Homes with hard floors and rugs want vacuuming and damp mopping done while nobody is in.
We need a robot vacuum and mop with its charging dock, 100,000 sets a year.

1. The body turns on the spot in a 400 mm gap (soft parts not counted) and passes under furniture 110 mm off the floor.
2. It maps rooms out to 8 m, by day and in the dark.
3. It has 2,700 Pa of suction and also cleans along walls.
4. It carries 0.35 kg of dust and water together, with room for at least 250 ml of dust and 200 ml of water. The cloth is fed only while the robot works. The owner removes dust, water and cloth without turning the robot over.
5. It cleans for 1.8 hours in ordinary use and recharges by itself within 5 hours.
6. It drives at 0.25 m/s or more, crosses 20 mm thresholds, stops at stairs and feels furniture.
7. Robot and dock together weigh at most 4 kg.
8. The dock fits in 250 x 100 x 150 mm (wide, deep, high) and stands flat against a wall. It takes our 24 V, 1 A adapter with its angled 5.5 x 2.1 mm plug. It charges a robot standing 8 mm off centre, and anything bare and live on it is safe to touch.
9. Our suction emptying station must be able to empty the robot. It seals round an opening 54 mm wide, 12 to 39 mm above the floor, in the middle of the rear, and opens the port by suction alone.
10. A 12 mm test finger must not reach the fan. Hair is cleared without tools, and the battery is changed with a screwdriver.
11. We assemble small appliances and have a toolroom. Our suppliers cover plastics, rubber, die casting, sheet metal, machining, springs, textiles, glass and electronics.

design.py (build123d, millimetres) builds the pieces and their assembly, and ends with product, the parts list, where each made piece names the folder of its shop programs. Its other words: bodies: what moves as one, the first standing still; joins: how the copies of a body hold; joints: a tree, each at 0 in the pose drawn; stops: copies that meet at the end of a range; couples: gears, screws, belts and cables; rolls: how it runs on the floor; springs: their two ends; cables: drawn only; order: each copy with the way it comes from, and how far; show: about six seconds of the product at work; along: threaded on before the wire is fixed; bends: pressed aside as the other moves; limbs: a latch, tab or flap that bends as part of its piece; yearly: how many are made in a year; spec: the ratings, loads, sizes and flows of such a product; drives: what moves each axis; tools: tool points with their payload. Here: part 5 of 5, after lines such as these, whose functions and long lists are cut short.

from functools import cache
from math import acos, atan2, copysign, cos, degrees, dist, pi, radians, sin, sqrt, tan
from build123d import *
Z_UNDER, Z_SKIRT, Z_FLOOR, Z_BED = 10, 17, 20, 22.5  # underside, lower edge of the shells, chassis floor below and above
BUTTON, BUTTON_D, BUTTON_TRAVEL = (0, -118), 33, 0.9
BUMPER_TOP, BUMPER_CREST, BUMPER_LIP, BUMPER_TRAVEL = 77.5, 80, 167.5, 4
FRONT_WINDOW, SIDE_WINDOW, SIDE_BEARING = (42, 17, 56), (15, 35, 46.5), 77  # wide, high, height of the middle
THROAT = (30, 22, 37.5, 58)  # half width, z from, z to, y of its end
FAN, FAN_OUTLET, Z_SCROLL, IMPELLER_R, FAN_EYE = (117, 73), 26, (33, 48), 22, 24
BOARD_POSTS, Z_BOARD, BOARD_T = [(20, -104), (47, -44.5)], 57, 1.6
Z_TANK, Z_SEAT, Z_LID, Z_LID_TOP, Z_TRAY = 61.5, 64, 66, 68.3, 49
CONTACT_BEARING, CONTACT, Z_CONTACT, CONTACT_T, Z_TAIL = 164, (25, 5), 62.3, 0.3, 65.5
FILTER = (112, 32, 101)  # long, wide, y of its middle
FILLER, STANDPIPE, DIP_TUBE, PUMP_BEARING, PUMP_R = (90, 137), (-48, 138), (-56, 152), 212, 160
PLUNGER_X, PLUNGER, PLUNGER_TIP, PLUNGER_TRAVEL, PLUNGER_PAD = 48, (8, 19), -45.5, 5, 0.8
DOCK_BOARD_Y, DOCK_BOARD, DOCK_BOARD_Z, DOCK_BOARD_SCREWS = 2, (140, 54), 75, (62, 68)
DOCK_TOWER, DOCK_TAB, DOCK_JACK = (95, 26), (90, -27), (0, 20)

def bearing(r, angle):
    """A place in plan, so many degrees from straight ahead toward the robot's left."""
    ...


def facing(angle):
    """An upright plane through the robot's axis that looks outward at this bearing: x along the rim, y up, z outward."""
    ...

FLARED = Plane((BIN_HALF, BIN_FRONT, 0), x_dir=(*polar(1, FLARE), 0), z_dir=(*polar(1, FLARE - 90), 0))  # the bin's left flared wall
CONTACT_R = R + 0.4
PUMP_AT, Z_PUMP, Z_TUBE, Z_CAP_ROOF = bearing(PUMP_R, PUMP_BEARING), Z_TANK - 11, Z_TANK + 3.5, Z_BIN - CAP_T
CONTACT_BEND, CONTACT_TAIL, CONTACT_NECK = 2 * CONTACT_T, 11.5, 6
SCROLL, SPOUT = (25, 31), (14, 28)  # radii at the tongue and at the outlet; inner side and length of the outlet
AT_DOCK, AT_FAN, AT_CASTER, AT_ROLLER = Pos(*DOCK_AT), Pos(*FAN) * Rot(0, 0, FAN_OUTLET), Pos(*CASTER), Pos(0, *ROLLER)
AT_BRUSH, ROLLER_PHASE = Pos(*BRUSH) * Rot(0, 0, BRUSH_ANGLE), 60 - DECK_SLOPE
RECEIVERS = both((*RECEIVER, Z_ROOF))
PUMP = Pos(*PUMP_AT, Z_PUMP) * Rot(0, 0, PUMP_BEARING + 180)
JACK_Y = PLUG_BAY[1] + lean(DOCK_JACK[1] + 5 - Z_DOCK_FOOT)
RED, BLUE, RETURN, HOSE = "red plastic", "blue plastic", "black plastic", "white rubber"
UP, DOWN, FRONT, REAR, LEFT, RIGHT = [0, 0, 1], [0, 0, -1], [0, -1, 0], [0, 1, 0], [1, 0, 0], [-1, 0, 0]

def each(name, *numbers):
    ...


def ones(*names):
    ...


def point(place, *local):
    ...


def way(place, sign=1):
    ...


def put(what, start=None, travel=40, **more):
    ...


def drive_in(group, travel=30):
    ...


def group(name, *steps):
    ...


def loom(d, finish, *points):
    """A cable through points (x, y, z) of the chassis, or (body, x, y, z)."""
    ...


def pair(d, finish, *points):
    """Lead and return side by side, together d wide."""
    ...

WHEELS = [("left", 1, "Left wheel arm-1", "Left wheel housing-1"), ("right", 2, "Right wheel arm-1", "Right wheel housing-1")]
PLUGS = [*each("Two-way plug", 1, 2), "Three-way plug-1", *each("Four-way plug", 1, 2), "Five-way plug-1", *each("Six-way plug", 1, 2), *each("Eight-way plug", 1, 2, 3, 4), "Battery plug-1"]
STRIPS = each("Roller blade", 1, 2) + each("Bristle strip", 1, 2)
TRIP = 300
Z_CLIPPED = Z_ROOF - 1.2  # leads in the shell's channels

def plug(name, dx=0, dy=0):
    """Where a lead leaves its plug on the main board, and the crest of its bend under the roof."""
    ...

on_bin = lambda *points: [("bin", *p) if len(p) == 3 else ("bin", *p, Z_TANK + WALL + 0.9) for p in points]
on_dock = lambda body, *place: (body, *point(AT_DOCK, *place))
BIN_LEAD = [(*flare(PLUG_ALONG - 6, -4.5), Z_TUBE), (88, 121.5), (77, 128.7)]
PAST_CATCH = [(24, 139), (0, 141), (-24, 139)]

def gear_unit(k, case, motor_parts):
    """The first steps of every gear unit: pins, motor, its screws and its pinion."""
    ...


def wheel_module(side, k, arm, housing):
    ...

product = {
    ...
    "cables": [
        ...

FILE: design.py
        *sum([pair(1.2, BLUE, *plug("shell", -2, 6), (-48, -60, 71.5), (-52, 20, 71), *over, (x, 72, 72.6), (x, 82, Z_CLIPPED), (x, 120, Z_CLIPPED), (x, 154, Z_CLIPPED), (x, 158, 70.3), (x, y - 2, 70)) for (x, y, _), over in zip(RECEIVERS, ([(-20, 56, 72)], []))], []),
        loom(1.2, RED, *on_bin(*BIN_LEAD, (58, 139), (*bearing(CONTACT_R - CONTACT_TAIL, CONTACT_BEARING), Z_TAIL))),
        loom(1.2, BLUE, *on_bin(*BIN_LEAD, (50, 135), *PAST_CATCH[:2], (-30, 147), (*bearing(CONTACT_R - CONTACT_TAIL, -CONTACT_BEARING), Z_TAIL))),
        *pair(1.2, RED, *on_bin(*BIN_LEAD, (50, 133), *PAST_CATCH, (-42, 131), (-76, 128.6), point(PUMP, -8, -3, 12.5), point(PUMP, -10, -2, 11))),
        *[loom(3, HOSE, *on_bin(point(PUMP, 15, y, Z_TUBE - Z_PUMP), point(PUMP, 18, y, Z_TUBE - Z_PUMP), (x - 7, end, Z_TUBE), (x - 4, end, Z_TUBE))) for y, (x, end) in ((3, DIP_TUBE), (-3, STANDPIPE))],
        loom(3, HOSE, *on_bin((*DIP_TUBE, Z_TANK - 2), (*DIP_TUBE, 40), (DIP_TUBE[0], DIP_TUBE[1] - 6, Z_UNDER + 4))),
        *pair(2, RED, on_dock("dock", 0, JACK_Y - 13, DOCK_JACK[1]), on_dock("dock", 0, -6, 26), on_dock("dock", 0, 0, 37), on_dock("dock", 0, 11, 47), on_dock("dock", 0, DOCK_BOARD_Y + BOARD_T, 54)),
        *[loom(1, RED, on_dock(f"{side} plunger", x, PLUNGER_TIP + 9.7 - PLUNGER_PAD, Z_CONTACT + 6.5), on_dock(f"{side} plunger", x, -18, Z_CONTACT + 4.5), on_dock("dock", x, DOCK_BOARD_Y, Z_CONTACT + 6))
          for side, x in (("left", PLUNGER_X), ("right", -PLUNGER_X))],
    ],
    "order": [
        *wheel_module(*WHEELS[0]), *wheel_module(*WHEELS[1]),
        group("caster", put("Caster fork-1"), put("Caster stem-1", DOWN), put("Caster wheel-1", DOWN), put("Caster pin-1", LEFT)),
        group("side drive", *gear_unit(4, "Side gearcase-1", ones("Side motor", "Side motor shaft")), *[put(part, DOWN) for part in ("Second gear-3", "First gear-4", "Brush gear-1", "Side gear cover-1")], drive_in("side cover")),
        group("side brush", put("Side brush-1"), put(each("Bristle tuft", 1, 2, 3), DOWN)),
        group("roller", put("Roller core-1"), *[put(strip, way(Rot(ROLLER_PHASE + angle, 0, 0))) for strip, angle in zip(STRIPS, (0, 180, 90, 270))], put("Roller coupling-1", RIGHT), put("Roller plug-1", LEFT), put("Roller pin-1", LEFT), put("Roller bush-1", LEFT), put("Roller cap-1", LEFT)),
        group("roller drive", *gear_unit(3, "Deck gearcase-1", ones("Roller motor", "Roller motor shaft")), put("Hair seal-1", LEFT),
              *[put(part, RIGHT) for part in ("Journal bush-1", "First gear-3", "Idler gear-1", "Roller gear-1", "Deck gear cover-1", "Roller pin-2")], drive_in("deck cover")),
        group("guard", put("Brush guard-1"), put("Guard lip-1", DOWN)),
        group("deck", put("Brush deck-1"), put("Deck pin-1", LEFT), put("Deck pin-2", RIGHT), put("@roller", DOWN), put("@roller drive", RIGHT, 60), drive_in("deck"), put("@guard", DOWN), put("Bellows-1", REAR)),
        group("lidar rotor", put("Lidar rotor-1"), put(ones("Lidar bearing inner ring", "Lidar bearing outer ring"), DOWN)),
        group("lidar", put("Lidar base-1"), put(ones("Lidar motor", "Lidar motor shaft"), DOWN), drive_in("lidar motor"), put("Lidar pulley-1", UP), put("Ranging coil-1", UP), put("@lidar rotor", UP),
              put("Lidar belt-1", in_place="wound"), put("Ranging head-1", UP), put("Lidar hood-1", UP), drive_in("hood")),
        group("board", put("Main board-1"), put(ones("Tact switch", "Tact plunger"), UP), put(PLUGS, UP)),
        group("duct", put("Fan duct-1"), put("Duct seal-1", way(FLARED.location, -1))),
        group("shell", put("Upper shell-1"), put(["Rear window-1", *each("Rear receiver", 1, 2), *each("Bump sensor", 1, 2)], DOWN, 70), drive_in("bump sensors", 70)),
        group("bumper", put("Bumper-1"), put("Front window-1", REAR), put("Side window-1", way(facing(SIDE_BEARING).location, -1)), put("Side window-2", way(facing(-SIDE_BEARING).location, -1))),
        group("cover", put("Bottom cover-1"), put("Battery pad-1", UP), *[put(plate, UP) for plate in each("Counterweight", 1, 2)]),
        group("port", put("Port frame-1"), put("Port flap-1", REAR), put("Flap spring-1", REAR), put("Spring pin-1", LEFT), put("Hinge pin-3", RIGHT)),
        group("bin lid", put("Bin lid-1"), put("Lid gasket-1", DOWN)),
        group("tray", put("Filter tray-1"), put("Tray seal-1", UP)),
        group("cloth", put("Mop cloth-1"), put("Cloth hem-1", UP)),
        group("mop", put("Mop plate-1"), put(each("Hook and loop", 1, 2), DOWN), put("@cloth", DOWN)),
        group("bin", put("Bin-1"), put("Port panel-1", DOWN), put("@port", REAR), put("Inlet flap-1", path=[[0, 8, 0], [0, 0, 50]]), put("Latch spring-1", UP), put("Bin latch-1", UP), put("Tank cover-1", UP),
              put([*ones("Pump", "Bin connector", "Fill plug"), *each("Tube elbow", 1, 2), *each("Charge contact", 1, 2)], UP), *[put(part, UP) for part in ("Tank cap-1", "@tray", *ones("Prefilter", "Fine filter"), "@bin lid")],
              put("Hinge pin-1", LEFT), put("Hinge pin-2", RIGHT)),
        *[group(f"plunger {k}", put(f"Dock plunger-{k}"), put(f"Dock contact-{k}", FRONT)) for k in (1, 2)],
        group("dock board", put("Dock board-1"), put("Beam baffle-1", FRONT)),
        group("dock front", put("Dock front-1"), put(["@plunger 1", "@plunger 2"], REAR, 60), put(each("Dock spring", 1, 2), REAR, 60), put("@dock board", REAR), drive_in("dock board")),
        group("dock lid", put("Dock lid-1"), put("Light pipe-1", DOWN)),
        group("dock", put("Dock body-1"), put(each("Dock foot", 1, 2, 3, 4), DOWN), put("Dock jack-1", REAR), put("Jack nut-1", FRONT, 12), put("@dock front", UP, 80), drive_in("dock front", 80),
              put("Dock deck-1", UP), drive_in("dock deck"), put("Cleaning tool-1", UP), put("@dock lid", UP)),
        put("Chassis-1"), put(["Pack connector-1", *each("Cliff sensor", 1, 2, 3, 4)], DOWN), put("@caster", DOWN, 60), put("Stem clip-1", REAR, 8),
        put([*ones("Speaker", "Bay connector"), *each("Bumper spring", 1, 2), *each("Infrared eye", 1, 2, 3)], UP, 60), drive_in("leaves"), drive_in("eyes"),
        put(["@left module", "@right module"], UP, 80), drive_in("housings"), put("@side drive", UP, 80), drive_in("side drive"), put(ones("Blower", "Impeller"), UP, 60), drive_in("fan", 50), put("@duct", UP),
        put("@board", UP), drive_in("board"), put("@lidar", UP), drive_in("lidar"), put("Turret guard-1", UP), drive_in("turret"),
        put("@bin", REAR, 110), put("@shell", UP, 90),
        # Turned over, the robot takes its deck, which lies in the forks until the cover traps it.
        drive_in("shell", 60), put("@bumper", FRONT, 190), put(each("Bumper strip", 1, 2), DOWN), drive_in("strip"), put("@deck", DOWN, 60),
        put("Battery-1", DOWN, 60), put("@cover", DOWN), drive_in("cover"), put("@side brush", DOWN),
        put("Button-1", UP), put("Faceplate-1", UP), put("@mop", DOWN), put("@dock", REAR, 60),
    ],
    "show": [
        {"move": {"button": BUTTON_TRAVEL}, "seconds": 0.3},
        {"move": {"button": 0, "lidar": 360, "fan": 1440}, "seconds": 0.7},
        {"move": {"roll": TRIP, "dock": TRIP, "lidar": 1800, "fan": 7200, "roller": -2160, "side brush": -1080}, "seconds": 2.5, "steady": True},
        {"move": {"bumper": BUMPER_TRAVEL, "lidar": 2160, "fan": 8640, "roller": -2520, "side brush": -1260}, "seconds": 0.5, "steady": True},
        {"move": {"roll": 0, "dock": 0, "bumper": 0, "lidar": 3240, "fan": 12960, "roller": -4320, "side brush": -2160}, "seconds": 2, "steady": True},
    ],
    "spec": {"grams": 3600, "volts": 14.4, "watts": 25, "run_hours": 1.8, "flows": [
        {"of": "air", "bar": 0.027, "in": [0, THROAT[3] - 4, 30], "out": [0, FILTER[2], 30], "open": {"inlet flap": 70}, "bore": 12},  # from the roller to the filter
        {"of": "air", "bar": 0.027, "in": [0, FILTER[2], Z_LID - 3], "out": point(AT_FAN, SPOUT[1] - 2, -(SPOUT[0] + SCROLL[1]) / 2, sum(Z_SCROLL) / 2), "bore": 5},  # from the filter through the blower
        {"of": "water", "bar": 0.005, "in": [*FILLER, Z_TANK - 6], "out": [DIP_TUBE[0], DIP_TUBE[1] - 6, Z_UNDER + 4], "bore": 1.5}]},  # from the filler, under the port, to the pump's tube
}
